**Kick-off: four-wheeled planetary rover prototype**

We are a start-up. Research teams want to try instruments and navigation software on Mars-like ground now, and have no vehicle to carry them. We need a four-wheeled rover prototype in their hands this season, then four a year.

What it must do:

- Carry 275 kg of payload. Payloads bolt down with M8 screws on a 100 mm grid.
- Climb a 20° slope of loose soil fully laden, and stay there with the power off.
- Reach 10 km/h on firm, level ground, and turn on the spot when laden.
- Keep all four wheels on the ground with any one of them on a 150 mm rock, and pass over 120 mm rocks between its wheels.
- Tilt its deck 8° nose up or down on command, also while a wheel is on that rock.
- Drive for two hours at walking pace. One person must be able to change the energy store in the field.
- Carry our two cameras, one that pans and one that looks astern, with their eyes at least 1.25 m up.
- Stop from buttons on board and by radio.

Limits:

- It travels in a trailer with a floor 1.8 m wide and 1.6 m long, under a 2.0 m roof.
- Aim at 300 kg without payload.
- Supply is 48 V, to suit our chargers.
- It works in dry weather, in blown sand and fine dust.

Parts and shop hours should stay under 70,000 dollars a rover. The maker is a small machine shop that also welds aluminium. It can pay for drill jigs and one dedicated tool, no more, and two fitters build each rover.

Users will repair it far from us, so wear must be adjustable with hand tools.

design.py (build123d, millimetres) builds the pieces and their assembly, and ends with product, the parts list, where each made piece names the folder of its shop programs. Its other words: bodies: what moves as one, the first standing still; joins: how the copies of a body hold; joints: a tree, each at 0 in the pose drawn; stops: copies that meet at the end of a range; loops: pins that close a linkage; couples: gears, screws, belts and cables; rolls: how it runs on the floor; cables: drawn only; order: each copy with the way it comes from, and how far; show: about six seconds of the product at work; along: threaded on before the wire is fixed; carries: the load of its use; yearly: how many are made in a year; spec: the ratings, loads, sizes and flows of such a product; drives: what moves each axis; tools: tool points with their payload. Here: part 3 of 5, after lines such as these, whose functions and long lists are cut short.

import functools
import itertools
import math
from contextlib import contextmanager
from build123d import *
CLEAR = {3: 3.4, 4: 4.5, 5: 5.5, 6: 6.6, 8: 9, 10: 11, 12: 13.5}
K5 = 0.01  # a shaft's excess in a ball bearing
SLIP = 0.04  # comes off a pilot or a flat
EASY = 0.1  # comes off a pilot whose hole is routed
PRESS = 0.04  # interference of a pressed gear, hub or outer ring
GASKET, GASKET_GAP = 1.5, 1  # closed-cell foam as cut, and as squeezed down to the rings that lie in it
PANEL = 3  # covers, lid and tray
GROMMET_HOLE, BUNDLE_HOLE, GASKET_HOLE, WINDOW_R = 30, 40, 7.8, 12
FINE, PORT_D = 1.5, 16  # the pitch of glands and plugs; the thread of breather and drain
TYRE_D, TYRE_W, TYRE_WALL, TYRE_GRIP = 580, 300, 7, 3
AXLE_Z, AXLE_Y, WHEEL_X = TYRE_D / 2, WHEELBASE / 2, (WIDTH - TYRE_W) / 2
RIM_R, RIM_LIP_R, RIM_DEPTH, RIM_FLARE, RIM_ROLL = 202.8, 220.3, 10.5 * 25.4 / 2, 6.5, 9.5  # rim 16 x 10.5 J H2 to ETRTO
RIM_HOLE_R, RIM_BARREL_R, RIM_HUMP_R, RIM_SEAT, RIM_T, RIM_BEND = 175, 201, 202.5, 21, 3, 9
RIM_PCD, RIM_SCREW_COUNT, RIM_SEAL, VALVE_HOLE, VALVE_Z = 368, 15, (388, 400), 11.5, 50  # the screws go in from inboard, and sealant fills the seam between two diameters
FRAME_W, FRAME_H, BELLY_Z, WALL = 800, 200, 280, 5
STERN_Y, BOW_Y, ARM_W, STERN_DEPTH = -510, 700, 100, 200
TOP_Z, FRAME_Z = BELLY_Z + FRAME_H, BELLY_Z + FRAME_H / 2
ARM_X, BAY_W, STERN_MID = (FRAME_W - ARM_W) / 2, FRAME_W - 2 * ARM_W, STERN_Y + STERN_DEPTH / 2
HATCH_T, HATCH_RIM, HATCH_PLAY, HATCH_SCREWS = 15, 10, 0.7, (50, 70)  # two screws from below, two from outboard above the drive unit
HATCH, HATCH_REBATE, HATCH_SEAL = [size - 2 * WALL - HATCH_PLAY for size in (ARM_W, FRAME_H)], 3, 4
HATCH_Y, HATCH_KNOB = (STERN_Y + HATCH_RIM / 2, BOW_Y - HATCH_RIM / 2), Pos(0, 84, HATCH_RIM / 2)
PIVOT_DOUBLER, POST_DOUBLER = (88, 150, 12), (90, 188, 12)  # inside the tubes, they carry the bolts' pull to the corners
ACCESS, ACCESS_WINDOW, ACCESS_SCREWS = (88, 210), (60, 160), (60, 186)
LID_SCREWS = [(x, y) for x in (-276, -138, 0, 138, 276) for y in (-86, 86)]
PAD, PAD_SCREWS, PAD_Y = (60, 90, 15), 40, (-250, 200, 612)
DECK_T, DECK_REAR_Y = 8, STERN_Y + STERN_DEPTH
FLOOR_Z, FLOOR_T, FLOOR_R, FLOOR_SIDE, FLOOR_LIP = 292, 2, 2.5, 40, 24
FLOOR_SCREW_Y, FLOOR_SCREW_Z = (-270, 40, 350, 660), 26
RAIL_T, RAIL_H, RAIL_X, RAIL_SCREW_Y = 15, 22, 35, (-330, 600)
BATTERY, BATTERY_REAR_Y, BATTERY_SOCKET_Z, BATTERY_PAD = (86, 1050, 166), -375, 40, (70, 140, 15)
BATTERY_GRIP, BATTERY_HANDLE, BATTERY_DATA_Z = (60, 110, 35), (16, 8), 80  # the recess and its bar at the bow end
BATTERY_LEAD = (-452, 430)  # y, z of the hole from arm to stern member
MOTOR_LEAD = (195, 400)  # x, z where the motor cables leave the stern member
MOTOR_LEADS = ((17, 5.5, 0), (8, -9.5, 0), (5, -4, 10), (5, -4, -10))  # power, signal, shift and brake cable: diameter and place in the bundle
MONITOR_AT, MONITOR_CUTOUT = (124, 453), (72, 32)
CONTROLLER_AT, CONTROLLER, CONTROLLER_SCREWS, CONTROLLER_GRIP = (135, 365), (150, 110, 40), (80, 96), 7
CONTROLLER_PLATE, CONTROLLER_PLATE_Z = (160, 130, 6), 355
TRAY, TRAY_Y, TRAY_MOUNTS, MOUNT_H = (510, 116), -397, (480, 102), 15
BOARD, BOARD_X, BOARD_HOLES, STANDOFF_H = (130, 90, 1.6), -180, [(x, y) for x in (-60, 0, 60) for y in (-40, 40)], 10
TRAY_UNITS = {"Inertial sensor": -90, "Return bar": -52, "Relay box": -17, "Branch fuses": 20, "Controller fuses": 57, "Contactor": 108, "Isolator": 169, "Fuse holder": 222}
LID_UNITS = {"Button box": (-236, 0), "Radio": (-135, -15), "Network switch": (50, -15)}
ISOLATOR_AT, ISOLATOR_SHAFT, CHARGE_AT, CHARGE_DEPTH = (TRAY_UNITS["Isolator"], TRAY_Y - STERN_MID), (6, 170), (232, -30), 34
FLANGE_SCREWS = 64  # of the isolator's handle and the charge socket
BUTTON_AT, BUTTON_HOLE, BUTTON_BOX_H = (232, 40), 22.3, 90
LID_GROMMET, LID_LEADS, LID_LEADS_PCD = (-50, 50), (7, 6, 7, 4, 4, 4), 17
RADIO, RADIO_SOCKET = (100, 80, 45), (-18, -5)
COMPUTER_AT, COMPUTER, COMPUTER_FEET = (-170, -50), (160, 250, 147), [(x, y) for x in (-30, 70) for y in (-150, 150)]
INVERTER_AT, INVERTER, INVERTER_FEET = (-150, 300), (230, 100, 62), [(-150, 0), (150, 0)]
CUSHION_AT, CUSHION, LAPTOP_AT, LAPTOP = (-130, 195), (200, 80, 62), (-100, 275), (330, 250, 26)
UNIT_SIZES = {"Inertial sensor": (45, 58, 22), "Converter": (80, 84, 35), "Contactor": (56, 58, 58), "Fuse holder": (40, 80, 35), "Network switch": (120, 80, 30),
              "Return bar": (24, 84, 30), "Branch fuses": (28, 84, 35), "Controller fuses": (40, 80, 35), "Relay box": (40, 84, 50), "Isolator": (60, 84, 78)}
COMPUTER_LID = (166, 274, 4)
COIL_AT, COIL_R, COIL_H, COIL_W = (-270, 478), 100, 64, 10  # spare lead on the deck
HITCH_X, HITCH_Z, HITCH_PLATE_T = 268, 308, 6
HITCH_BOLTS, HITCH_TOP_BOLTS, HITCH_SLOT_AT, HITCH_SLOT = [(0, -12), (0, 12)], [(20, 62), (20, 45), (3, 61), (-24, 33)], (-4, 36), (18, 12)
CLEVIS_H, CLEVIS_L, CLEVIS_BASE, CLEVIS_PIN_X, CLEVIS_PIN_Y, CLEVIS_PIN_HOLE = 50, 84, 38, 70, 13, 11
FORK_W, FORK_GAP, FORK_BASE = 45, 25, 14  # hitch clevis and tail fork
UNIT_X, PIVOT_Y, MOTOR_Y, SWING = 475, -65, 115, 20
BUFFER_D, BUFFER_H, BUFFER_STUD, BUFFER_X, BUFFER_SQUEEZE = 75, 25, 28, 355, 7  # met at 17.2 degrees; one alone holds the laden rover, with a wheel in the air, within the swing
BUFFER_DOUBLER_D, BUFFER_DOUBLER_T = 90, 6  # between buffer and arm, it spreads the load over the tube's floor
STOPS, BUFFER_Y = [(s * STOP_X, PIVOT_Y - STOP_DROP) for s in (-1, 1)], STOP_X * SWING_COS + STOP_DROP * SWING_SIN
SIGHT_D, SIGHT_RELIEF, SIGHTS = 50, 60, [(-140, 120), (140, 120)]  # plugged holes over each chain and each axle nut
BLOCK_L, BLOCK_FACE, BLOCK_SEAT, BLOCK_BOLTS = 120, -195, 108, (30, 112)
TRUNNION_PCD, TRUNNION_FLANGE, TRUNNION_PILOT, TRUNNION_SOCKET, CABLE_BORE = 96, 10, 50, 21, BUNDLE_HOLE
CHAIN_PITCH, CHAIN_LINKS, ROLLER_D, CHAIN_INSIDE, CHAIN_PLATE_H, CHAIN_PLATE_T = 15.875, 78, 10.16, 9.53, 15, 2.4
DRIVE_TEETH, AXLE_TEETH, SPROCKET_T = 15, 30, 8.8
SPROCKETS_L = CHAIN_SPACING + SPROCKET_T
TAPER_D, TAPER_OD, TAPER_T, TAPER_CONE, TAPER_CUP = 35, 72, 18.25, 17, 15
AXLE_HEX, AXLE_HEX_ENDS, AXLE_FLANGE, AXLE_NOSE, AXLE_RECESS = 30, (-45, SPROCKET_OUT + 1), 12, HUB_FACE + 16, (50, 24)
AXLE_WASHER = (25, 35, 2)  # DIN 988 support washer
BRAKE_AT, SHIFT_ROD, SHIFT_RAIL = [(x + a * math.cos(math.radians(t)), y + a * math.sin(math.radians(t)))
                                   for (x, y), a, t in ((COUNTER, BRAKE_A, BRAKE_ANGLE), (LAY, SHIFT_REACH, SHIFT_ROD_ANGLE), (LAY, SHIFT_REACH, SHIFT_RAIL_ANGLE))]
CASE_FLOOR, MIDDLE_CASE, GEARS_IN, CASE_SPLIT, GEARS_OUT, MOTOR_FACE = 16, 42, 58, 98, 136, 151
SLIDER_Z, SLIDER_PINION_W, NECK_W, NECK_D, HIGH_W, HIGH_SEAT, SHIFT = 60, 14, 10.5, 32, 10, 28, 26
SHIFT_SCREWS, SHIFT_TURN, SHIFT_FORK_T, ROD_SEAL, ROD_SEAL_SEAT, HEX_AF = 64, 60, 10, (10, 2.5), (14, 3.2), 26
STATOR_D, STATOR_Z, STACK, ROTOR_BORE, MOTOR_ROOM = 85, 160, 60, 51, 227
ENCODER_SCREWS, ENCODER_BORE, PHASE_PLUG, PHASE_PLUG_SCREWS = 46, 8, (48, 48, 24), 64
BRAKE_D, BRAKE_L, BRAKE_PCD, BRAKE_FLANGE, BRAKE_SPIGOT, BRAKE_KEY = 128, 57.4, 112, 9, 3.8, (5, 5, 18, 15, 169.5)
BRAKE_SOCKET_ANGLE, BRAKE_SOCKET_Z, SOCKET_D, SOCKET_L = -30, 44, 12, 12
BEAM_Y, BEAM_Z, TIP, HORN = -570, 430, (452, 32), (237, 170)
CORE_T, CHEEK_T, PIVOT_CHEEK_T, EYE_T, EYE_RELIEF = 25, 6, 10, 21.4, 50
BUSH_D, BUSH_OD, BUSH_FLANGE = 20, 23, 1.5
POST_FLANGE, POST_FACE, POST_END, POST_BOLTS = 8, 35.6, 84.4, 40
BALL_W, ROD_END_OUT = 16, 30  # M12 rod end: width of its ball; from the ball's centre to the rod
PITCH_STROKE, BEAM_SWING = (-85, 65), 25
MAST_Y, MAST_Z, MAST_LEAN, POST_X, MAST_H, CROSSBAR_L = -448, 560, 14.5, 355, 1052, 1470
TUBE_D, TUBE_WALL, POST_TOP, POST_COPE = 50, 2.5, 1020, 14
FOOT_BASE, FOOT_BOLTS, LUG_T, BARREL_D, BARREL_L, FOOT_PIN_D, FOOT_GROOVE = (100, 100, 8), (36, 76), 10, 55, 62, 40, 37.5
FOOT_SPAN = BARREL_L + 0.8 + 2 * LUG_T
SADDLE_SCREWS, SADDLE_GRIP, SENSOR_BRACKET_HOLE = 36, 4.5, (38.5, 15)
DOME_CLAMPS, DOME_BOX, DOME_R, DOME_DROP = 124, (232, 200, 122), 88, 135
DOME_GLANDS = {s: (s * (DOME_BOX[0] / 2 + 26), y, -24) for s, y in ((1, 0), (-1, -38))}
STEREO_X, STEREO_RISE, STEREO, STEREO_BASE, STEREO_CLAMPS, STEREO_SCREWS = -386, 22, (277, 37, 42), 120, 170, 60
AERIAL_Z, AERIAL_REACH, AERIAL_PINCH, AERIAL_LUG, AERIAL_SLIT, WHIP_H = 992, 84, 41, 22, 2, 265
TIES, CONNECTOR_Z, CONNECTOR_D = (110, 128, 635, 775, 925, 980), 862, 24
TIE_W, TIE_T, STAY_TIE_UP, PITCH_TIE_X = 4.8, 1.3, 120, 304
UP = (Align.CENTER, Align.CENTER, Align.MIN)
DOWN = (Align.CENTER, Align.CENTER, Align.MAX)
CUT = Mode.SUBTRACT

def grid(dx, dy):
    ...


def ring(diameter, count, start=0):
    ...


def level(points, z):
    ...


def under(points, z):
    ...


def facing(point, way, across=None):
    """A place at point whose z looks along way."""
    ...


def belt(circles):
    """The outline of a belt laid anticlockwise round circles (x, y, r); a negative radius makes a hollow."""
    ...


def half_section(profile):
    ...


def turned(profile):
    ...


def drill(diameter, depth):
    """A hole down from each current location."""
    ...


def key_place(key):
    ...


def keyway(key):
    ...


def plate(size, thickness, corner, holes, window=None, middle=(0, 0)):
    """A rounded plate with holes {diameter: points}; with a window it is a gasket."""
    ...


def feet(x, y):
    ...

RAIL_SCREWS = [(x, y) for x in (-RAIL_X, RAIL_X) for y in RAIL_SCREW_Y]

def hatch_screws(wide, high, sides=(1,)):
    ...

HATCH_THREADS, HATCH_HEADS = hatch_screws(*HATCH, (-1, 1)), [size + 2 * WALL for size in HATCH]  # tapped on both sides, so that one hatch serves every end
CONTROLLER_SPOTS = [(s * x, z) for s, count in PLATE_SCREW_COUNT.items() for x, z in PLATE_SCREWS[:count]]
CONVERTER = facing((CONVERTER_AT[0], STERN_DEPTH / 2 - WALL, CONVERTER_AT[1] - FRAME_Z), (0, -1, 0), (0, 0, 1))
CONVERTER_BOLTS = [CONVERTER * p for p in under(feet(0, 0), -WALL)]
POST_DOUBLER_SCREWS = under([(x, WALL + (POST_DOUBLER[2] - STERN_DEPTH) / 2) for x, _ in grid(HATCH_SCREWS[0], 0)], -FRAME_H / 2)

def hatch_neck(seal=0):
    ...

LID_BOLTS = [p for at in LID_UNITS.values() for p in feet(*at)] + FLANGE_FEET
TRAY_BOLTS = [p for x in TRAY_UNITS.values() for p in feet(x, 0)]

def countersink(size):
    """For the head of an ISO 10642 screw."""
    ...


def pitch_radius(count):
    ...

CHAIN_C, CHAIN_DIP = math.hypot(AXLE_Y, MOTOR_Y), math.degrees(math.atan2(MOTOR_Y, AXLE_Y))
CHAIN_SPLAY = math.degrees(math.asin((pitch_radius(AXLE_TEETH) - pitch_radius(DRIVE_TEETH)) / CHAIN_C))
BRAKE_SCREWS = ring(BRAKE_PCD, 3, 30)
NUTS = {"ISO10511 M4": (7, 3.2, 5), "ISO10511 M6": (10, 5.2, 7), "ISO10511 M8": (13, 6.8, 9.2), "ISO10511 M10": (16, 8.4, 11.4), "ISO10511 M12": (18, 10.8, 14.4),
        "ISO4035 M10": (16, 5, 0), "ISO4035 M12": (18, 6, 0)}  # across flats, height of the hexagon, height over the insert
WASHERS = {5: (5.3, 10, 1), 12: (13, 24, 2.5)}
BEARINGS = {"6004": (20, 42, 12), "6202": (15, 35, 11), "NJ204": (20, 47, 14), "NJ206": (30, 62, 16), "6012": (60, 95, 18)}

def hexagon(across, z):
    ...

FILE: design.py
def make_nut(name):
    across, high, insert = NUTS[name]
    d = int(name.rpartition("M")[2])
    with BuildPart() as nut:
        extrude(hexagon(across, 0), high)
        if insert:
            revolve(half_section([(0, high), (0.94 * across, high), (0.8 * across, insert), (0, insert)]), Axis.Z)
        Cylinder(d / 2, 4 * high, mode=CUT)
    return nut.part


def make_washer(d):
    bore, outside, thick = WASHERS[d]
    return turned([(bore, 0), (outside, 0), (outside, thick), (bore, thick)])


def make_axle_washer():
    bore, outside, thick = AXLE_WASHER
    return turned([(bore + EASY, 0), (outside, 0), (outside, thick), (bore + EASY, thick)])


def make_o_ring(bore, cord):
    with BuildPart() as seal:
        Torus((bore + cord) / 2, cord / 2)
    return seal.part


def make_hatch_knob():
    return turned([(0, -8), (4, -8, 0.5), (4, 0), (8, 0), (8, 6), (16, 6, 0.4), (16, 9.5, 0.4), (0, 9.5)])


def make_drain_plug():
    """With its sealing ring."""
    with BuildPart() as plug:
        revolve(half_section([(0, -10.5), (PORT_D, -10.5, 1), (PORT_D, 0), (20, 0), (20, 1.5), (21, 1.5), (21, 4.5, 0.5), (0, 4.5)]), Axis.Z)
        extrude(hexagon(8, 4.5), -7.5, mode=CUT)
    return plug.part


def make_breather():
    with BuildPart() as breather:
        revolve(half_section([(0, -8), (PORT_D, -8, 1), (PORT_D, 8), (20, 8), (20, 16, 2), (0, 16)]), Axis.Z)
        extrude(hexagon(22, 0), 6)
    return breather.part


def make_gasket_ring():
    return turned([(5.2, 0), (7.4, 0), (7.4, GASKET_GAP), (5.2, GASKET_GAP)])


def make_pin(d, start, end):
    return turned([(0, start), (d, start, 0.6), (d, end, 0.6), (0, end)])


def make_dowel():
    return make_pin(8, 0, 20)


def make_shoulder_screw():
    with BuildPart() as screw:
        revolve(half_section([(0, -16), (10, -16, 1), (10, -3), (7.9, -3), (7.9, 0), (12, 0), (12, 40), (18, 40), (18, 48, 1), (0, 48)]), Axis.Z)
        extrude(hexagon(6, 48), -4.9, mode=CUT)
    return screw.part


def make_key(key):
    with BuildPart() as part:
        with BuildSketch():
            SlotOverall(key[2], key[0])
        extrude(amount=key[1])
    return part.part


def make_circlip(groove, thick, wide):
    with BuildPart() as clip:
        with BuildSketch():
            with Locations((0, 0.2 * wide)):
                Circle(groove / 2 + 0.8 * wide)
            with Locations(*[(x, -groove / 2 - 0.5 * wide) for x in (-1.4 * wide, 1.4 * wide)]):
                Circle(0.75 * wide)
                Circle(0.3 * wide, mode=CUT)
            Circle(groove / 2, mode=CUT)
            Rectangle(1.4 * wide, groove, align=(Align.CENTER, Align.MAX), mode=CUT)
        extrude(amount=thick)
    return clip.part


def make_bearing_nut(d, outside, thick):
    with BuildPart() as nut:
        revolve(half_section([(d, 0), (outside - 6, 0), (outside, 1.5), (outside, thick, 1), (d, thick)]), Axis.Z)
        with PolarLocations(outside / 2, 4):
            Box(5, 6, 2 * thick, mode=CUT)
    return nut.part


def make_bearing_ring(number, outer):
    bore, outside, wide = BEARINGS[number]
    race = bore + 0.32 * (outside - bore)
    return turned([(race + 0.1, 0), (outside, 0, 0.3), (outside, wide, 0.3), (race + 0.1, wide)] if outer else [(bore, 0, 0.5), (race, 0), (race, wide), (bore, wide, 0.5)])


TAPER_RACE = (58, 65.4)  # diameters of the 30207 cup's raceway


def make_taper_cup():
    return turned([(TAPER_RACE[0], 0), (TAPER_OD, 0, 1), (TAPER_OD, TAPER_CUP), (TAPER_RACE[1], TAPER_CUP)])


def make_taper_cone():
    """The inner ring with the envelope of its rollers."""
    rollers = lambda z: TAPER_RACE[0] + (TAPER_RACE[1] - TAPER_RACE[0]) * z / TAPER_CUP - 0.08
    front = TAPER_T - TAPER_CONE
    return turned([(TAPER_D, front, 0.5), (45, front), (45, 3), (rollers(2), 2), (rollers(14), 14), (50, 15.5), (50, TAPER_T), (TAPER_D, TAPER_T, 1)])


def make_bush():
    return turned([(BUSH_D, -PIVOT_CHEEK_T), (BUSH_OD, -PIVOT_CHEEK_T, 0.5), (BUSH_OD, 0), (30, 0), (30, BUSH_FLANGE), (BUSH_D, BUSH_FLANGE, 0.5)])


def make_shaft_seal(d, outside, wide):
    """The air side lies on z = 0."""
    return turned([(d + 3, 0), (outside, 0, 0.7), (outside, wide, 0.7), (outside - 5, wide), (outside - 5, 0.3 * wide), (d + 5, 0.3 * wide), (d + 5, 0.95 * wide), (d + 3, 0.95 * wide), (d, 0.75 * wide), (d, 0.68 * wide), (d + 3, 0.3 * wide)])


def make_grommet(panel, hole=GROMMET_HOLE, grip=0.8):
    bore = hole - 6
    return turned([(bore, -panel - 2.2, 0.4), (hole + 3, -panel - 2.2, 0.8), (hole + 3, -panel), (hole + grip, -panel), (hole + grip, 0), (hole + 7, 0), (hole + 7, 2.2, 0.8), (bore, 2.2, 0.4)])


def cable_seal(panel, leads, hole=GROMMET_HOLE):
    """A solid grommet that closes on each of its leads (diameter, x, y)."""
    with BuildPart() as seal:
        add(make_grommet(panel, hole, grip=1.5))
        Cylinder(hole / 2 - 1, panel, align=DOWN)
        for d, x, y in leads:
            with Locations((x, y)):
                drill(d, panel)
    return seal.part


def make_inspection_plug():
    return cable_seal(PANEL, [], SIGHT_D)


def make_lid_cable_seal():
    return cable_seal(PANEL, [(d, *p) for d, p in zip(LID_LEADS, ring(LID_LEADS_PCD, len(LID_LEADS)))])


def make_motor_cable_seal():
    return cable_seal(WALL, [(d, aside, -across) for d, across, aside in MOTOR_LEADS], BUNDLE_HOLE)


def make_pivot_cable_seal():
    return cable_seal(PANEL, [(d, across, -aside) for d, across, aside in MOTOR_LEADS], BUNDLE_HOLE)


def make_button_cable_seal():
    return cable_seal(PANEL, [(4, 0, 0)])


def make_cable_sleeve():
    """A plug that closes the pivot's outer end round the leads."""
    with BuildPart() as sleeve:
        revolve(half_section([(0, -12), (CABLE_BORE + 2.2, -12, 1), (CABLE_BORE + 2.2, 0), (CABLE_BORE + 6, 0), (CABLE_BORE + 6, 2, 0.5), (0, 2)]), Axis.Z)
        for d, x, y in MOTOR_LEADS:
            with Locations((x, y, 2)):
                drill(d, 14)
    return sleeve.part


def make_jack_bung():
    return turned([(0, -22), (CLEAR[12] + 1, -22, 1), (CLEAR[12] + 1, -8), (9, -8), (9, -19), (0, -19)])


def make_gland(size, across, high, lead):
    with BuildPart() as gland:
        revolve(half_section([(0, -8), (size, -8, 0.7), (size, 0), (size + 1, 0), (size + 1, 17), (across - 1, 17), (across - 1, high - 5), (lead + 4, high), (0, high)]), Axis.Z)
        extrude(hexagon(across, 0), 6.5)
        extrude(hexagon(across, 7.5), 10)
        Cylinder(lead / 2, 3 * high, mode=CUT)
    return gland.part


def make_buffer():
    return turned([(0, -BUFFER_STUD), (12, -BUFFER_STUD, 1), (12, 0), (BUFFER_D, 0), (BUFFER_D, BUFFER_H, 2), (0, BUFFER_H)])


def make_tray_mount():
    return turned([(0, -6), (4, -6, 0.4), (4, 0), (15, 0), (15, MOUNT_H), (4, MOUNT_H), (4, MOUNT_H - 6.5), (0, MOUNT_H - 6.5)])


def make_tube_plug():
    bore = TUBE_D - 2 * TUBE_WALL + 2 * PRESS
    return turned([(0, 0), (bore - 5, 0), (bore - 5, -17), (bore, -17, 1), (bore, 0), (TUBE_D, 0), (TUBE_D, 5, 2), (0, 5)])


def make_rod_end_body():
    """M12: the bore along y, the stud along -z."""
    with BuildPart() as body:
        Cylinder(16, 12, rotation=(90, 0, 0))
        chamfer(body.edges().filter_by(GeomType.CIRCLE), 1.2)
        revolve(half_section([(0, -54), (12, -54, 1.2), (12, -21), (11.8, -13.5), (0, -13.5)]), Axis.Z)
        Sphere(11.15, rotation=(90, 0, 0), mode=CUT)
    return body.part


def make_rod_end_ball():
    with BuildPart() as ball:
        Sphere(11.11, rotation=(90, 0, 0))
        Box(30, BALL_W, 30, mode=Mode.INTERSECT)
        Cylinder(6, BALL_W, rotation=(90, 0, 0), mode=CUT)
    return ball.part


def make_hitch_pin():
    with BuildPart() as pin:
        revolve(half_section([(0, -58), (10, -58, 1.5), (10, 0), (16, 0), (16, 7, 1), (0, 7)]), Axis.Z)
        with Locations((0, 0, 3.5), (0, 0, -FORK_W - 1.5)):
            Cylinder((2.5 - K5) / 2, 16, rotation=(90, 0, 0), mode=CUT)
    return pin.part


def make_pin_wire():
    """The wire that locks the hitch pin."""
    with BuildPart() as wire:
        with BuildLine() as bail:
            FilletPolyline((0, 9, 3.5), (0, -48, 3.5), (0, -48, -FORK_W - 1.5), (0, 9, -FORK_W - 1.5), radius=6)
        with BuildSketch(Plane(origin=(0, 9, 3.5), z_dir=(0, -1, 0))):
            Circle(1.25)
        sweep(path=bail.wire())
    return wire.part


# ---------------------------------------------------------------- chains and sprockets
@functools.cache
def chain_pins():
    """Clockwise, from the roller that stands straight above the drive shaft."""
    small, large = pitch_radius(DRIVE_TEETH), pitch_radius(AXLE_TEETH)
    run, wrap = CHAIN_C * math.cos(math.radians(CHAIN_SPLAY)) / CHAIN_PITCH, AXLE_TEETH * (0.5 + CHAIN_SPLAY / 180)
    whole = 2 * run + wrap + DRIVE_TEETH * (0.5 - CHAIN_SPLAY / 180)
    way = lambda angle: Vector(1, 0).rotate(Axis.Z, angle)
    pins = []
    for k in range(CHAIN_LINKS):
        s = (k * whole / CHAIN_LINKS - (CHAIN_DIP - CHAIN_SPLAY) * DRIVE_TEETH / 360) % whole
        if s < run:
            pins.append(way(90 + CHAIN_SPLAY) * small + way(CHAIN_SPLAY) * s * CHAIN_PITCH)
        elif s < run + wrap:
            pins.append(Vector(CHAIN_C, 0) + way(90 + CHAIN_SPLAY - (s - run) * 360 / AXLE_TEETH) * large)
        elif s < 2 * run + wrap:
            pins.append(Vector(CHAIN_C, 0) + way(-90 - CHAIN_SPLAY) * large + way(180 - CHAIN_SPLAY) * (s - run - wrap) * CHAIN_PITCH)
        else:
            pins.append(way(-90 - CHAIN_SPLAY - (s - 2 * run - wrap) * 360 / DRIVE_TEETH) * small)
    return pins


def make_chain():
    """Drawn as one piece: a row of link plates on each side of the rollers"""
    pins = chain_pins()
    with BuildPart() as chain:
        with BuildSketch(Plane.XY.offset(CHAIN_INSIDE / 2), Plane.XY.offset(-CHAIN_INSIDE / 2 - 2 * CHAIN_PLATE_T)):
            with Locations(*[Location((p + q) / 2, (0, 0, math.degrees(math.atan2(q.Y - p.Y, q.X - p.X)))) for p, q in zip(pins, pins[1:] + pins[:1])]):
                Rectangle(CHAIN_PITCH - 4, 0.8 * CHAIN_PLATE_H)
            with Locations(*pins):
                Circle(CHAIN_PLATE_H / 2)
        extrude(amount=2 * CHAIN_PLATE_T)
        with Locations(*pins):
            Cylinder(ROLLER_D / 2, CHAIN_INSIDE + 1)
    return chain.part


def sprocket(count, hub, length):
    """ISO 606 teeth centred on z = 0 with a gap on +x; the hub points along +z."""
    p, seat_r, flank = pitch_radius(count), 0.505 * ROLLER_D + 0.08, 0.12 * ROLLER_D * (count + 2)
    tips, span = p + 0.22 * CHAIN_PITCH, math.radians(60 - 45 / count)
    end = Vector(p - seat_r * math.cos(span), seat_r * math.sin(span))
    centre = Vector(p - (seat_r + flank) * math.cos(span), (seat_r + flank) * math.sin(span))
    middle, tip = (centre + (end - centre).rotate(Axis.Z, math.degrees(s / flank)) for s in (4.5, 9))
    other = lambda v: Vector(v.X, -v.Y)
    half = SPROCKET_T / 2
    with BuildPart() as part:
        revolve(half_section([(0, -half), (2 * tips, -half), (2 * tips, half), (hub, half), (hub, length - half, 1), (0, length - half)]), Axis.Z)
        with BuildSketch(mode=Mode.PRIVATE) as gap:
            with BuildLine():
                ThreePointArc(end, (p - seat_r, 0), other(end))
                ThreePointArc(other(end), other(middle), other(tip))
                Polyline(other(tip), (tips + 4, 0), tip)
                ThreePointArc(tip, middle, end)
            make_face()
        with BuildSketch():
            with PolarLocations(0, count):
                add(gap.sketch)
        extrude(amount=half, both=True, mode=CUT)
    return part.part


def make_drive_sprocket():
    with BuildPart() as part:
        add(sprocket(DRIVE_TEETH, 52, SPROCKETS_L / 2))
        extrude(hexagon(HEX_AF, 0), SPROCKETS_L, both=True, mode=CUT)
    return part.part


def make_axle_sprocket():
    with BuildPart() as part:
        add(sprocket(AXLE_TEETH, 56, SPROCKETS_L))
        extrude(hexagon(AXLE_HEX, 0), SPROCKETS_L, both=True, mode=CUT)
    return part.part


# ---------------------------------------------------------------- motor, brake, encoder and actuators
def make_stator():
    return turned([(64, 0), (66.6, 0), (66.6, -5, 1.5), (79.4, -5, 1.5), (79.4, 0), (STATOR_D, 0), (STATOR_D, STACK), (79.4, STACK), (79.4, STACK + 5, 1.5), (66.6, STACK + 5, 1.5), (66.6, STACK), (64, STACK)])


def make_rotor():
    with BuildPart() as rotor:
        revolve(half_section([(ROTOR_BORE, -2, 0.5), (62.8, -2), (62.8, STACK + 2), (ROTOR_BORE, STACK + 2)]), Axis.Z)
        with PolarLocations(31.4, 10):
            Box(5, 0.8, 3 * STACK, mode=CUT)  # between the magnets
    return rotor.part


def make_brake_flange():
    """The friction face; its spigot centres the brake and shuts the bearing in."""
    with BuildPart() as flange:
        revolve(half_section([(26, -BRAKE_SPIGOT, 0.5), (35 - SLIP, -BRAKE_SPIGOT, 0.5), (35 - SLIP, 0), (BRAKE_D, 0), (BRAKE_D, BRAKE_FLANGE, 0.5), (20, BRAKE_FLANGE), (20, 5), (26, 5)]), Axis.Z)
        with Locations(*level(BRAKE_SCREWS, BRAKE_FLANGE)):
            drill(CLEAR[6], BRAKE_FLANGE)
    return flange.part


BRAKE_SOCKET = Rot(0, 0, BRAKE_SOCKET_ANGLE) * facing((BRAKE_D / 2 + SOCKET_L, 0, BRAKE_SOCKET_Z), (1, 0, 0))


def make_brake_body():
    """The closed coil body with its armature and springs."""
    with BuildPart() as brake:
        revolve(half_section([(0, 31), (35, 31), (35, 18.2), (101, 18.2), (101, BRAKE_FLANGE), (BRAKE_D, BRAKE_FLANGE, 0.5), (BRAKE_D, BRAKE_L, 1.5), (0, BRAKE_L)]), Axis.Z)
        with Locations(BRAKE_SOCKET):
            Cylinder(SOCKET_D / 2, 2 * SOCKET_L, align=DOWN)  # keyed M12 socket
        with Locations(*level(BRAKE_SCREWS, BRAKE_L)):
            drill(CLEAR[6], BRAKE_L)
    return brake.part


def make_brake_disc():
    bore = BRAKE_KEY[3] + SLIP
    with BuildPart() as disc:
        revolve(half_section([(bore, 9.1), (99, 9.1), (99, 18.1), (34, 18.1), (34, 29), (bore, 29)]), Axis.Z)
        keyway(BRAKE_KEY)
    return disc.part


HUB_SCREW = facing((0, -(ENCODER_BORE - SLIP) / 2, 4.5), (0, -1, 0))


def make_encoder():
    with BuildPart() as encoder:
        with BuildSketch():
            SlotCenterToCenter(ENCODER_SCREWS, 9)
        extrude(amount=2)
        Cylinder(17, 9, align=UP)
        Cylinder(8.05, 9, align=UP, mode=CUT)
        with Locations(HUB_SCREW):
            Cylinder(2, 17, align=UP, mode=CUT)  # the way in for the hub's set screw
        with Locations(*level(grid(ENCODER_SCREWS, 0), 2)):
            drill(3.2, 2)
    return encoder.part


def make_encoder_hub():
    with BuildPart() as hub:
        revolve(half_section([(ENCODER_BORE, 1), (16, 1), (16, 8), (ENCODER_BORE, 8)]), Axis.Z)
        with Locations(HUB_SCREW):
            Cylinder(1.5, 9, mode=CUT)  # M3
    return hub.part


SHIFT_SOCKET = Rot(0, 0, -SHIFT_TURN) * facing((0, -25 - SOCKET_L, 50), (0, -1, 0))


def make_shift_actuator():
    with BuildPart() as case:
        revolve(half_section([(0, 0), (50, 0), (50, 62), (54, 62), (54, 78, 3), (0, 78)]), Axis.Z)
        with BuildSketch():
            SlotCenterToCenter(SHIFT_SCREWS, 16)
        extrude(amount=4)
        with Locations(SHIFT_SOCKET):
            Cylinder(SOCKET_D / 2, 2 * SOCKET_L, align=DOWN)  # keyed M12 socket
        Cylinder(5.05, 60, align=UP, mode=CUT)
        with Locations(*level(grid(SHIFT_SCREWS, 0), 4)):
            drill(CLEAR[5], 4)
    return case.part


FORK_Z = SLIDER_Z + SLIDER_PINION_W + (NECK_W - SHIFT_FORK_T) / 2


def make_shift_rod():
    """The actuator's rod; its shoulder, on the fork, is z = 0."""
    top = MOTOR_FACE + 60 - SHIFT - FORK_Z - SHIFT_FORK_T
    return turned([(0, -9), (8, -9, 0.6), (8, 0), (10, 0), (10, top), (0, top)])

def make_pitch_drive():
    """Gear housing and motor. Origin: the rear eye; x along the rod, y up."""
    with BuildPart() as drive:
        with BuildSketch(Plane.YZ.offset(24)):
            add(belt([(0, 0, 29), (-58, 0, 39)]))
        extrude(amount=70)
        fillet(drive.faces().sort_by(Axis.X)[0].edges(), 8)
        with BuildSketch(Plane.YZ.offset(94)):
            with Locations((-58, 0)):
                Circle(37)
        extrude(amount=140)
        fillet(drive.faces().sort_by(Axis.X)[-1].edges(), 6)
        with Locations((218, -16, 0)):
            Box(14, 26, 46)  # clip between motor and tube
        with Locations((218, 0, 0)):
            Box(14, 40, 40, mode=CUT)
        with BuildSketch():
            SlotCenterPoint((14, 0), (0, 0), 28)
            Circle(6.1, mode=CUT)
        extrude(amount=12.2, both=True)
    return drive.part


def make_pitch_tube():
    with BuildPart() as tube:
        with BuildSketch(Plane.YZ.offset(94)):
            RectangleRounded(40, 40, 6)
        extrude(amount=224)
        with BuildSketch(Plane.YZ.offset(318)):  # end cap with the wiper
            RectangleRounded(43, 43, 7)
        extrude(amount=32)
        with Locations(facing((350, 0, 0), (1, 0, 0))):
            drill(22.1, 250)
    return tube.part


def make_pitch_rod():
    """Origin: its eye."""
    with BuildPart() as rod:
        with Locations(facing((13, 0, 0), (1, 0, 0))):
            Cylinder(11, 13 + 2 * HORN[0] - 100 + PITCH_STROKE[0], align=DOWN)
        Cylinder(14, 24.4)
        Cylinder(6.1, 30, mode=CUT)
    return rod.part


def make_tyre():
    """A tubeless slick."""
    r, half, lip, toe = TYRE_D / 2, TYRE_W / 2, RIM_DEPTH, RIM_R - TYRE_GRIP
    bead, liner = (RIM_LIP_R + 1, half - 3.5), (RIM_LIP_R + 7, half - 3.5 - TYRE_WALL)
    outside = [(r, 0), (r - 6, half - 55), (r - 26, half - 12), bead]
    inside = [(r - TYRE_WALL, 0), (r - 6 - TYRE_WALL, half - 56), (r - 31, half - 17), liner]
    with BuildPart() as tyre:
        with BuildSketch(Plane.XZ):
            with BuildLine():
                Polyline(liner, (toe + 8, lip - 17), (toe, lip - 17), (toe, lip - RIM_FLARE - 1), (RIM_R, lip - RIM_FLARE))
                RadiusArc((RIM_R, lip - RIM_FLARE), (RIM_R + RIM_FLARE, lip), RIM_FLARE)
                Line((RIM_R + RIM_FLARE, lip), (RIM_LIP_R - RIM_ROLL, lip))
                RadiusArc((RIM_LIP_R - RIM_ROLL, lip), (RIM_LIP_R, lip + RIM_ROLL), -RIM_ROLL)
                Line((RIM_LIP_R, lip + RIM_ROLL), bead)
                for points in (outside, inside):  # crown, shoulder and sidewall
                    arc = TangentArc(*points[:2], tangent=(0, 1))
                    for end in points[2:]:
                        arc = TangentArc(arc @ 1, end, tangent=arc % 1)
                mirror(about=Plane.XZ)
            make_face()
        revolve(axis=Axis.Z)
    return tyre.part


def make_tyre_valve():
    """z = 0 lies on the tyre's side of the rim."""
    grip = VALVE_HOLE + 1.5
    return turned([(0, -25), (9, -25, 1), (9, -14), (15, -RIM_T - 1), (15, -RIM_T), (grip, -RIM_T), (grip, 0), (19, 0), (19, 5, 2), (0, 5)])


# ---------------------------------------------------------------- electrics and sensors
def case_box(size, corner, holes=(), hole=CLEAR[4]):
    """A closed case standing on z = 0, with a foot 3 thick out to each hole."""
    with BuildPart() as case:
        with BuildSketch():
            RectangleRounded(*size[:2], corner)
        extrude(amount=size[2])
        chamfer(case.faces().sort_by(Axis.Z)[-1].edges(), 1.5)
        if holes:
            with BuildSketch():
                with Locations(*holes):
                    RectangleRounded(*((8 * hole, 5 * hole) if hole > 5 else (22, 16)), 3)
                for x, y in holes:
                    SlotCenterPoint((x / 2, y / 2), (x, y), 12)
                with Locations(*holes):
                    Circle(hole / 2, mode=CUT)
            extrude(amount=3)
    return case.part


def make_unit(name):
    return case_box(UNIT_SIZES[name], 4, feet(0, 0))


def make_computer():
    with BuildPart() as computer:
        add(case_box(COMPUTER, 4, COMPUTER_FEET, CLEAR[8]))
        with BuildSketch(Plane.XY.offset(COMPUTER[2])):
            RectangleRounded(*COMPUTER_LID[:2], 4)
        extrude(amount=-COMPUTER_LID[2])
    return computer.part


def make_phase_plug():
    """Plug and socket, mated."""
    return case_box(PHASE_PLUG, 3, grid(0, PHASE_PLUG_SCREWS), CLEAR[3])


def make_inverter():
    return case_box(INVERTER, 4, INVERTER_FEET, CLEAR[8])


def make_cushion():
    return case_box(CUSHION, 3)


def make_battery():
    with BuildPart() as battery:
        add(case_box(BATTERY, 3))
        with Locations((0, -BATTERY[1] / 2 - 5, BATTERY_SOCKET_Z)):
            Box(36, 10, 20)  # keyed power socket
        with Locations(facing((0, -BATTERY[1] / 2, BATTERY_DATA_Z), (0, -1, 0))):
            Cylinder(SOCKET_D / 2, SOCKET_L, align=UP)  # keyed data socket
        with BuildSketch(Plane(facing((0, BATTERY[1] / 2, BATTERY[2] / 2), (0, 1, 0)))):
            RectangleRounded(*BATTERY_GRIP[:2], 10)
        extrude(amount=-BATTERY_GRIP[2], mode=CUT)
        with Locations((0, (BATTERY[1] - BATTERY_HANDLE[1]) / 2, BATTERY[2] / 2)):
            Box(*BATTERY_HANDLE, BATTERY_GRIP[1])
    return battery.part


def make_hatch_seal():
    # 5 thick, and squeezed 26 to 40% by the tube; drawn partly squeezed
    with BuildPart() as seal:
        extrude(hatch_neck(HATCH_SEAL), HATCH_RIM - HATCH_T)
        extrude(hatch_neck(), HATCH_RIM - HATCH_T, mode=CUT)
    return seal.part


def make_battery_pad():
    return plate(BATTERY_PAD[:2], BATTERY_PAD[2], 6, {})


def make_motor_controller():
    with BuildPart() as controller:
        add(case_box(CONTROLLER, 6))
        with Locations(*level(grid(*CONTROLLER_SCREWS), CONTROLLER[2])):
            drill(CLEAR[5], CONTROLLER[2])
            drill(10, CONTROLLER[2] - CONTROLLER_GRIP)
    return controller.part


def make_monitor():
    with BuildPart() as monitor:
        add(case_box((80, 40, 4), 4))
        with Locations((0, 0, 4)):
            Box(60, 22, 2, mode=CUT)
        with BuildSketch():
            RectangleRounded(*MONITOR_CUTOUT, 5)
        extrude(amount=-22)
    return monitor.part


def make_contactor():
    with BuildPart() as contactor:
        add(case_box(UNIT_SIZES["Contactor"], 27, feet(0, 0)))
        with Locations(*level(grid(0, 26), 58)):
            Cylinder(4, 14, align=UP)
    return contactor.part


def make_isolator():
    """It stands on the tray; its shaft reaches up into the handle, which lifts off with the lid."""
    side, high = ISOLATOR_SHAFT
    with BuildPart() as isolator:
        add(make_unit("Isolator"))
        Box(side, side, high, align=UP)
    return isolator.part


def make_isolator_handle():
    side = ISOLATOR_SHAFT[0] + 0.6
    with BuildPart() as handle:
        add(case_box((52, 52, 10), 10, grid(0, FLANGE_SCREWS)))
        Cylinder(11, 28, align=DOWN)
        Box(side, side, 28, align=DOWN, mode=CUT)
        with Locations(*under([(0, 0)], -28)):
            countersink(8)
        with BuildSketch(Plane.XY.offset(10)):
            SlotOverall(44, 14)
        extrude(amount=18)
    return handle.part


def make_charge_socket():
    """With its cap on."""
    with BuildPart() as socket:
        add(case_box((40, 44, 5), 6, grid(0, FLANGE_SCREWS)))
        revolve(half_section([(0, -CHARGE_DEPTH), (GROMMET_HOLE - 0.5, -CHARGE_DEPTH, 1), (GROMMET_HOLE - 0.5, 5), (36, 5), (36, 20, 2), (0, 20)]), Axis.Z)
    return socket.part


def make_button_box():
    with BuildPart() as box:
        add(case_box((66, 72, BUTTON_BOX_H), 8, feet(0, 0)))
        Box(58, 64, BUTTON_BOX_H - PANEL, align=UP, mode=CUT)
        Cylinder(BUTTON_HOLE / 2, BUTTON_BOX_H, align=UP, mode=CUT)
    return box.part


def make_stop_button():
    with BuildPart() as button:
        revolve(half_section([(0, -47), (20, -47), (20, -13), (22, -13), (22, 0), (29.5, 0), (29.5, 11, 1), (18, 11), (18, 20), (40, 20, 1), (40, 39), (0, 39)]), Axis.Z)
        fillet(button.edges().group_by(Axis.Z)[-1], 9)
    return button.part


def make_button_nut():
    with BuildPart() as nut:
        extrude(hexagon(27, 0), 6)
        Cylinder(11, 12, mode=CUT)
    return nut.part


def make_standoff():
    with BuildPart() as standoff:
        extrude(hexagon(5.5, 0), STANDOFF_H)
        Cylinder(1.5, 6, align=DOWN)
        with Locations((0, 0, STANDOFF_H)):
            drill(3, 6)
    return standoff.part


def make_radio():
    with BuildPart() as radio:
        add(case_box(RADIO, 5, feet(0, 0)))
        with Locations((*RADIO_SOCKET, RADIO[2])):
            drill(10, 10)
    return radio.part


def make_radio_aerial():
    return turned([(0, -8), (10, -8, 1), (10, 0), (20, 0), (20, 30), (18, 32), (18, 190), (12, 192), (12, 206, 2), (0, 206)])


def make_whip_base():
    return turned([(0, -26), (10, -26, 1), (10, 0), (18, 0), (18, 14), (14, 16), (14, 40), (18, 42), (18, 66, 2), (6, 66), (6, 54), (0, 54)])


def make_whip():
    return turned([(0, 56), (6, 56), (6, 66), (13, 66), (13, 140), (5, WHIP_H), (0, WHIP_H)])


def make_laptop():
    with BuildPart() as laptop:
        add(case_box(LAPTOP, 10))
        with BuildSketch(Plane.XY.offset(17)):  # the seam under its lid
            Rectangle(*LAPTOP[:2])
            RectangleRounded(LAPTOP[0] - 4, LAPTOP[1] - 4, 8, mode=CUT)
        extrude(amount=1.5, mode=CUT)
    return laptop.part


def make_stereo_camera():
    """Its back lies on z = 0."""
    with BuildPart() as camera:
        with BuildSketch():
            RectangleRounded(*STEREO[:2], 8)
        extrude(amount=STEREO[2])
        fillet(camera.faces().sort_by(Axis.Z)[-1].edges(), 5)
        with Locations(*[(k * STEREO_BASE, 0, STEREO[2]) for k in (-1, 0, 1)]):
            drill(20, 5)
        with Locations(*under(grid(STEREO_SCREWS, 0), 0)):
            drill(5, 10)
    return camera.part


def make_stereo_lens():
    return turned([(0, -5), (20, -5), (20, -1), (14, -1), (12, -2.5), (0, -2)])


def make_dome_housing():
    """It hangs from z = 0."""
    wide, deep, high = DOME_BOX
    with BuildPart() as housing:
        for z, inset in ((0, 0), (-48, 2)):
            with BuildSketch(Plane.XY.offset(z)):
                RectangleRounded(wide - 2 * inset, deep - 2 * inset, 52 - inset)
        loft()
        for z, inset in ((-48, 7), (-high, 10)):
            with BuildSketch(Plane.XY.offset(z)):
                RectangleRounded(wide - 2 * inset, deep - 2 * inset, 52 - inset)
        loft()
        fillet(housing.faces().sort_by(Axis.Z)[0].edges(), 12)
        with Locations((0, 0, -high)):
            Cylinder(DOME_R + 1.5, 14, align=UP)  # the ring that holds the bubble
        with Locations(*under([(0, 0)], -high)):
            drill(2 * DOME_R - 6, 52)
            drill(40.1, 72)
        with Locations(*grid(DOME_CLAMPS, SADDLE_SCREWS)):
            drill(5, 10)
        with Locations(*[facing(tip, (s, 0, 0)) for s, tip in DOME_GLANDS.items()]):
            Cylinder(8, 30, align=DOWN)  # cable glands
    return housing.part


def make_dome_bubble():
    """Origin: the centre of the hemisphere."""
    with BuildPart() as bubble:
        with BuildSketch(Plane.XZ):
            Circle(DOME_R)
            Circle(DOME_R - 3, mode=CUT)
            Rectangle(DOME_R, DOME_R, align=(Align.MIN, Align.MAX), mode=Mode.INTERSECT)
            with Locations((DOME_R, 0)):
                Rectangle(3, DOME_DROP - DOME_BOX[2], align=(Align.MAX, Align.MIN))
        revolve(axis=Axis.Z)
    return bubble.part


def make_dome_yoke():
    """Origin: the tilt axis."""
    top = DOME_DROP - DOME_BOX[2] + 52
    with BuildPart() as yoke:
        revolve(half_section([(0, top - 10), (110, top - 10), (110, top - 0.1), (40, top - 0.1), (40, top + 19), (0, top + 19)]), Axis.Z)
        with BuildSketch(Plane.YZ.offset(28), Plane.YZ.offset(-40)):
            SlotCenterPoint((0, 20), (0, 0), 40)
            Circle(6.05, mode=CUT)
        extrude(amount=12)
    return yoke.part


def make_dome_camera():
    with BuildPart() as camera:
        Box(55.8, 70, 50)
        Cylinder(6, 80, rotation=(0, 90, 0))
        with Locations(facing((0, 35, 0), (0, 1, 0))):
            Cylinder(21, 28, align=UP)
    return camera.part


def make_connector():
    return turned([(0, 0), (CONNECTOR_D + 6, 0, 1), (CONNECTOR_D + 6, 22, 1), (CONNECTOR_D, 22), (CONNECTOR_D, 66), (12, 84), (0, 84)])


def make_tie(loop):
    """Drawn shut round circles (x, y, r), with its head on the first."""
    with BuildPart() as tie:
        extrude(belt([(x, y, r + TIE_T) for x, y, r in loop]), TIE_W)
        with Locations((loop[0][0] + loop[0][2] + 3, loop[0][1])):
            Box(5, 8, TIE_W, align=UP)
        extrude(belt(loop), TIE_W, mode=CUT)
    return tie.part


def make_cable_tie(bundle, tube=TUBE_D):
    """Round a tube and what lies on its stern side."""
    return make_tie([(0, 0, tube / 2), (0, -(tube + bundle) / 2, bundle / 2)])


def make_coil_tie():
    return make_tie([(0, COIL_H - COIL_W / 2, COIL_W / 2), (0, COIL_W / 2, COIL_W / 2)])


def make_pitch_tie():
    return make_tie([(14, 14, 6), (-14, 14, 6), (-14, -14, 6), (14, -14, 6)])


# ---------------------------------------------------------------- assembly: each copy's place, body, join and step
PLACES, BODIES, JOINS, ORDER, FASTENERS = {}, {"right unit": [], "frame": []}, [], [], {}
JOINTS, LOOPS, COUPLES, END_STOPS, DRIVES, WHEELS = [], [], [], [], [], []
BENCHES = [ORDER]
RIGHT, AHEAD, ABOVE, FLIP = Vector(1, 0, 0), Vector(0, 1, 0), Vector(0, 0, 1), Rot(180, 0, 0)
SIDES = {"right": 1, "left": -1}


def xyz(v):
    return [round(c, 4) + 0.0 for c in Vector(v)]


def axis(place):
    return place.z_axis.direction


def on(frame, places):
    return [frame * p for p in places]


def copy(piece, place, body="frame", **joins):
    """Notes one copy; joins are given as weld=other, press=other and so on."""
    PLACES.setdefault(piece, []).append(place)
    name = f"{piece}-{len(PLACES[piece])}"
    BODIES.setdefault(body, []).append(name)
    JOINS.extend([name, other, kind] for kind, others in joins.items() for other in ([others] if isinstance(others, str) else others))
    return name


def step(names, way):
    """way: one move from the place outward, a list of moves, or how it is formed in place."""
    if isinstance(way, Vector):
        words = {"from": xyz(way.normalized()), "travel": round(way.length)}
    else:
        words = {"in_place": way} if isinstance(way, str) else {"path": [xyz(move) for move in way]} if way else {}
    BENCHES[-1].append({"put": names, **words})
    return names


def put(piece, place, way=None, body="frame", **joins):
    return step([copy(piece, place, body, **joins)], way)[0]


def put_all(piece, places, travel, body="frame", then=(), **joins):
    """Each copy comes in along its own z, after the moves in then."""
    names = []
    for way, alike in itertools.groupby(places, lambda p: xyz(axis(p))):
        move = Vector(way) * travel
        names += step([copy(piece, p, body, **joins) for p in alike], [move, *then] if then else move)
    return names


@contextmanager
def bench(name, way):
    """What is put within is built aside, and goes on as one."""
    BENCHES.append([])
    yield
    ORDER.append({"group": name, "steps": BENCHES.pop()})
    step(["@" + name], way)


def fasteners(piece, standard, places, travel, body, then=()):
    FASTENERS[piece] = {"bought": standard}
    return put_all(piece, places, travel, body, then)


def washers(d, places, body="frame"):
    fasteners(f"Washer M{d}", f"ISO7089 M{d}", places, 30, body)
    return [p * Pos(0, 0, WASHERS[d][2]) for p in places]


def screws(kind, d, length, places, body="frame", depth=10):
    standard = {"Cap": "ISO4762", "Button": "ISO7380", "Countersunk": "ISO10642"}[kind]
    return fasteners(f"{kind} screw M{d}x{length}", f"{standard} M{d}x{length}", places, length + depth, body)


def set_screw(d, tip, body="frame", length=0):
    length = length or d
    fasteners(f"Set screw M{d}", f"ISO4026 M{d}x{length}", [tip * Pos(0, 0, length)], 30 + length, body)


def nuts(kind, d, places, body="frame", then=()):
    standard = {"Lock": "ISO10511", "Thin": "ISO4035"}[kind]
    return fasteners(f"{kind} nut M{d}", f"{standard} M{d}", places, 25, body, then)


def bolts(d, length, grip, places, body="frame", then=()):
    screws("Cap", d, length, places, body)
    nuts("Lock", d, [p * Pos(0, 0, -grip) * FLIP for p in places], body, then)


def bearing(number, place, way, housing, shaft):
    """housing and shaft: the body and the copy that take each ring."""
    return step([copy(f"Bearing {number} {ring_name}", place, body, press=seat_name) for ring_name, (body, seat_name) in (("outer", housing), ("inner", shaft))], way)


def coming(piece):
    """The name that a piece's next copy will have."""
    return f"{piece}-{len(PLACES.get(piece, [])) + 1}"


def key(sizes, shaft, body, then=()):
    return put_all("Key {}x{}x{}".format(*sizes), [shaft * key_place(sizes)], 10, body, then)[0]


def grommet(panel, place, wall, then=()):
    put_all(f"Grommet {panel} mm", [place], 20, then=then, snap=wall)


def gasketed(gasket, place, holes):
    """Lays the gasket and the rings that limit its squeeze, and returns the place of its cover."""
    put(gasket, place * Pos(0, 0, (GASKET_GAP - GASKET) / 2), axis(place) * 40)
    put_all("Gasket ring", on(place, level(holes, 0)), 20)
    return place * Pos(0, 0, GASKET_GAP)


def joint(name, kind, parent, child, at, along, **words):
    JOINTS.append({"name": name, "type": kind, "on": parent, "moves": child, "at": xyz(at), "axis": xyz(along), **words})


def astern(x, z, y=STERN_Y):
    return facing((x, y, z), -AHEAD)


def trailing(point):
    """x astern, y up."""
    return facing(point, -RIGHT, -AHEAD)


STERN = Pos(0, STERN_MID, FRAME_Z)


def weld_frame():
    stern = put("Stern member", STERN)
    for side, s in SIDES.items():
        arm = put(f"{side.title()} frame arm", Pos(s * ARM_X, 0, FRAME_Z), RIGHT * s * 50, weld=stern)
        put("Bulkhead", astern(s * ARM_X, BELLY_Z + WALL, BATTERY_REAR_Y), AHEAD * -150, weld=arm)
        put_all("Deck pad", level([(s * ARM_X, y) for y in PAD_Y], TOP_Z), 30, weld=arm)


def fit_arm(side, s):
    """All that is fastened from inside an arm, then its battery and hatches."""
    arm, belly = f"{side.title()} frame arm-1", Pos(s * ARM_X, 0, BELLY_Z)
    grommet(WALL, facing((s * (BAY_W / 2 + WALL), *BATTERY_LEAD), RIGHT * s), arm, [AHEAD * -150])
    put("Pivot block", unit_frame(s) * Pos(0, PIVOT_Y, BLOCK_FACE), ABOVE * -50)
    put("Pivot doubler", belly * Pos(0, 0, WALL), AHEAD * 800)
    screws("Countersunk", 10, 35, on(belly, level(grid(*BLOCK_BOLTS), WALL + PIVOT_DOUBLER[2])))
    buffers = [(s * BUFFER_X, y) for y in (-BUFFER_Y, BUFFER_Y)]
    put_all("Buffer doubler", under(buffers, BELLY_Z), 30)
    put_all("Buffer", under(buffers, BELLY_Z - BUFFER_DOUBLER_T), 40)
    nuts("Lock", 12, level(buffers, BELLY_Z + WALL), then=[AHEAD * 900])
    foot = Pos(s * POST_X, MAST_Y, TOP_Z)
    with bench(f"{side} mast foot", ABOVE * 50):
        base = put("Foot base", foot)
        for x in (-FOOT_SPAN / 2, FOOT_SPAN / 2 - LUG_T):
            put("Foot lug", facing((s * POST_X + x, MAST_Y, MAST_Z), RIGHT), ABOVE * 30, weld=base)
    bolts(8, 25, FOOT_BASE[2] + WALL, on(foot, level(grid(*FOOT_BOLTS), FOOT_BASE[2])), then=[AHEAD * -150])
    rails = [put("Battery rail", belly * facing((x - RAIL_T / 2, 0, WALL), RIGHT), [ABOVE * 25, AHEAD * 1120]) for x in (-RAIL_X, RAIL_X)]
    screws("Button", 5, 16, on(belly, under(RAIL_SCREWS, 0)))
    put("Battery", belly * Pos(0, BATTERY_REAR_Y + BATTERY[1] / 2, WALL + RAIL_H), AHEAD * 1120, rests=rails)
    for y, end, e in zip(HATCH_Y, ("stern", "bow"), (-1, 1)):
        place = facing((s * (ARM_X + HATCH_PLAY / 2), y, FRAME_Z - HATCH_PLAY / 2), AHEAD * e, RIGHT * -e)
        with bench(f"{side} {end} hatch", AHEAD * e * 50):
            hatch = put("Hatch", place)
            put("Hatch seal", place, AHEAD * -e * 20, glue=hatch)
            if e > 0:
                put("Battery pad", astern(s * ARM_X, FRAME_Z + 5, BOW_Y - HATCH_T), AHEAD * -20, glue=hatch)
            else:
                put_all("Hatch knob", [place * HATCH_KNOB], 20)
        screws("Button", 5, 16, on(place, hatch_screws(*HATCH_HEADS, [-e * s])))
    panel = gasketed("Access gasket", Pos(s * ARM_X, 0, TOP_Z), grid(*ACCESS_SCREWS))
    put("Access panel", panel, ABOVE * 40)
    screws("Button", 5, 10, washers(5, on(panel, level(grid(*ACCESS_SCREWS), PANEL))))


def fit_hitch(side, s):
    way_out = [AHEAD * 40 - RIGHT * s * 80, ABOVE * 220]
    put("Hitch plate", facing((s * HITCH_X, STERN_Y - (1 - s) * HITCH_PLATE_T / 2, HITCH_Z), AHEAD * -s, RIGHT * s), AHEAD * -30)
    bolts(6, 20, HITCH_PLATE_T + WALL, [astern(s * (HITCH_X + x), HITCH_Z + z, STERN_Y - HITCH_PLATE_T) for x, z in HITCH_TOP_BOLTS], then=way_out)
    place = trailing((s * HITCH_X, STERN_Y - HITCH_PLATE_T, HITCH_Z))
    put("Hitch clevis", place, AHEAD * -30)
    bolts(8, 60, CLEVIS_BASE + HITCH_PLATE_T + WALL, [place * facing((CLEVIS_BASE, y, 0), RIGHT) for _, y in HITCH_BOLTS], then=way_out)
    put("Spacer", place * Pos(CLEVIS_PIN_X, CLEVIS_PIN_Y, -FORK_GAP / 2), AHEAD * -40)
    bolts(6, 55, FORK_W, [place * Pos(CLEVIS_PIN_X, CLEVIS_PIN_Y, FORK_W / 2)])
    pin = place * Pos(CLEVIS_PIN_X, -CLEVIS_PIN_Y, FORK_W / 2)
    body = f"{side} hitch pin"
    put("Pin wire", pin, ABOVE * -50, body, press=put("Hitch pin", pin, axis(pin) * 70, body))  # the wire is sprung into the pin and hooks behind it
    joint(body, "hinge", "frame", body, (pin * Pos(0, 0, -FORK_W / 2)).position, RIGHT, slack=True)


TRAY_TOP = Pos(0, TRAY_Y, BELLY_Z + WALL + MOUNT_H + PANEL)
LID_TOP = Pos(0, STERN_MID, TOP_Z + GASKET_GAP + PANEL)
CONTROLLER_FACE = STERN_Y + WALL + CONTROLLER_PLATE[2] + CONTROLLER[2]


def stop_button(place):
    put("Stop button", place, ABOVE * 60)
    put("Button nut", place * Pos(0, 0, -PANEL) * FLIP, ABOVE * -100)


def fit_electrics():
    stern = "Stern member-1"
    post = astern(0, BEAM_Z)
    put("Beam post", post, AHEAD * -30)
    put("Post doubler", astern(0, BELLY_Z + WALL, STERN_Y + WALL + POST_DOUBLER[2] / 2), [AHEAD * 40, ABOVE * 220])
    screws("Button", 5, 16, on(STERN, POST_DOUBLER_SCREWS))
    screws("Cap", 8, 25, on(post, level(grid(POST_BOLTS, POST_BOLTS), POST_FLANGE)))
    for side, s in SIDES.items():
        put("Motor cable seal", facing((s * MOTOR_LEAD[0], DECK_REAR_Y, MOTOR_LEAD[1]), AHEAD, RIGHT * s), AHEAD * 20, snap=stern)
        controller = facing((s * CONTROLLER_AT[0], CONTROLLER_FACE - CONTROLLER[2], CONTROLLER_AT[1]), AHEAD)
        with bench(f"{side} controller", [AHEAD * 40, ABOVE * 200]):
            put("Controller plate", facing((0, STERN_Y + WALL + (1 + s) * CONTROLLER_PLATE[2] / 2, 0), AHEAD * -s, RIGHT * s))
            put("Motor controller", controller, AHEAD * 30)
            screws("Cap", 5, 12, on(controller, level(grid(*CONTROLLER_SCREWS), CONTROLLER_GRIP)), depth=CONTROLLER[2])
    screws("Button", 5, 10, [astern(*p) for p in CONTROLLER_SPOTS])
    put("Battery monitor", astern(*MONITOR_AT), AHEAD * -40, glue=stern)  # bedded in adhesive sealant
    put_all("Tray mount", on(TRAY_TOP, level(grid(*TRAY_MOUNTS), -PANEL - MOUNT_H)), 220)
    with bench("tray", ABOVE * 220):
        put("Tray", TRAY_TOP * Pos(0, 0, -PANEL))
        board = TRAY_TOP * Pos(BOARD_X, 0, STANDOFF_H)
        put_all("Standoff", on(board, level(BOARD_HOLES, -STANDOFF_H)), 20)
        put("Vehicle board", board, ABOVE * 20)
        screws("Cap", 3, 6, on(board, level(BOARD_HOLES, BOARD[2])))
        for name, x in TRAY_UNITS.items():
            put(name, TRAY_TOP * Pos(x, 0), ABOVE * 80)
        bolts(4, 12, 2 * PANEL, on(TRAY_TOP, level(TRAY_BOLTS, PANEL)))
    screws("Button", 4, 8, on(TRAY_TOP, level(grid(*TRAY_MOUNTS), 0)))
    put("Converter", STERN * CONVERTER, [AHEAD * -30, ABOVE * 150])
    bolts(4, 16, WALL + PANEL, on(STERN, CONVERTER_BOLTS), then=[ABOVE * 150])
    place = gasketed("Lid gasket", Pos(0, STERN_MID, TOP_Z), LID_SCREWS)
    with bench("stern lid", ABOVE * 150):
        lid = put("Stern lid", place)
        for name, at in (("Lid cable seal", LID_GROMMET), ("Button cable seal", LID_UNITS["Button box"])):
            put(name, LID_TOP * Pos(*at), ABOVE * 20, snap=lid)
        stop_button(LID_TOP * Pos(*BUTTON_AT))
        box, radio, switch = (LID_TOP * Pos(*at) for at in LID_UNITS.values())
        with bench("button box", ABOVE * 50):
            put("Button box", box)
            stop_button(box * Pos(0, 0, BUTTON_BOX_H))
        for name, at in (("Radio", radio), ("Network switch", switch), ("Isolator handle", LID_TOP * Pos(*ISOLATOR_AT)), ("Charge socket", LID_TOP * Pos(*CHARGE_AT))):
            put(name, at, ABOVE * 60)
        bolts(4, 12, 2 * PANEL, on(LID_TOP, level(LID_BOLTS, PANEL)))
        put("Radio aerial", radio * Pos(*RADIO_SOCKET, RADIO[2]), ABOVE * 30)
    screws("Button", 5, 10, on(LID_TOP, level(LID_SCREWS, 0)))
    floor = put("Bay floor", Pos(0, 0, FLOOR_Z), ABOVE * 250)
    screws("Button", 5, 8, washers(5, [facing((s * (BAY_W / 2 - FLOOR_T), y, FLOOR_Z + FLOOR_SCREW_Z), RIGHT * -s) for s in SIDES.values() for y in FLOOR_SCREW_Y]))
    for at in level(grid(2 * MOTOR_LEAD[0], 0), FLOOR_Z + FLOOR_T):
        grommet(FLOOR_T, at, floor)


def unit_frame(s):
    return facing((s * UNIT_X, 0, AXLE_Z), RIGHT * s, AHEAD * s)


def meshed(centre, turn, count, other, other_count):
    """How far a gear at other is turned to mesh with one at centre."""
    line = math.degrees(math.atan2(other[1] - centre[1], other[0] - centre[0]))
    return line + 180 + (180 + (line - turn) * count) / other_count


BRAKE_PLACE, SHIFTER_PLACE = Pos(*BRAKE_AT, MOTOR_FACE), Pos(*SHIFT_ROD, MOTOR_FACE) * Rot(0, 0, SHIFT_TURN)
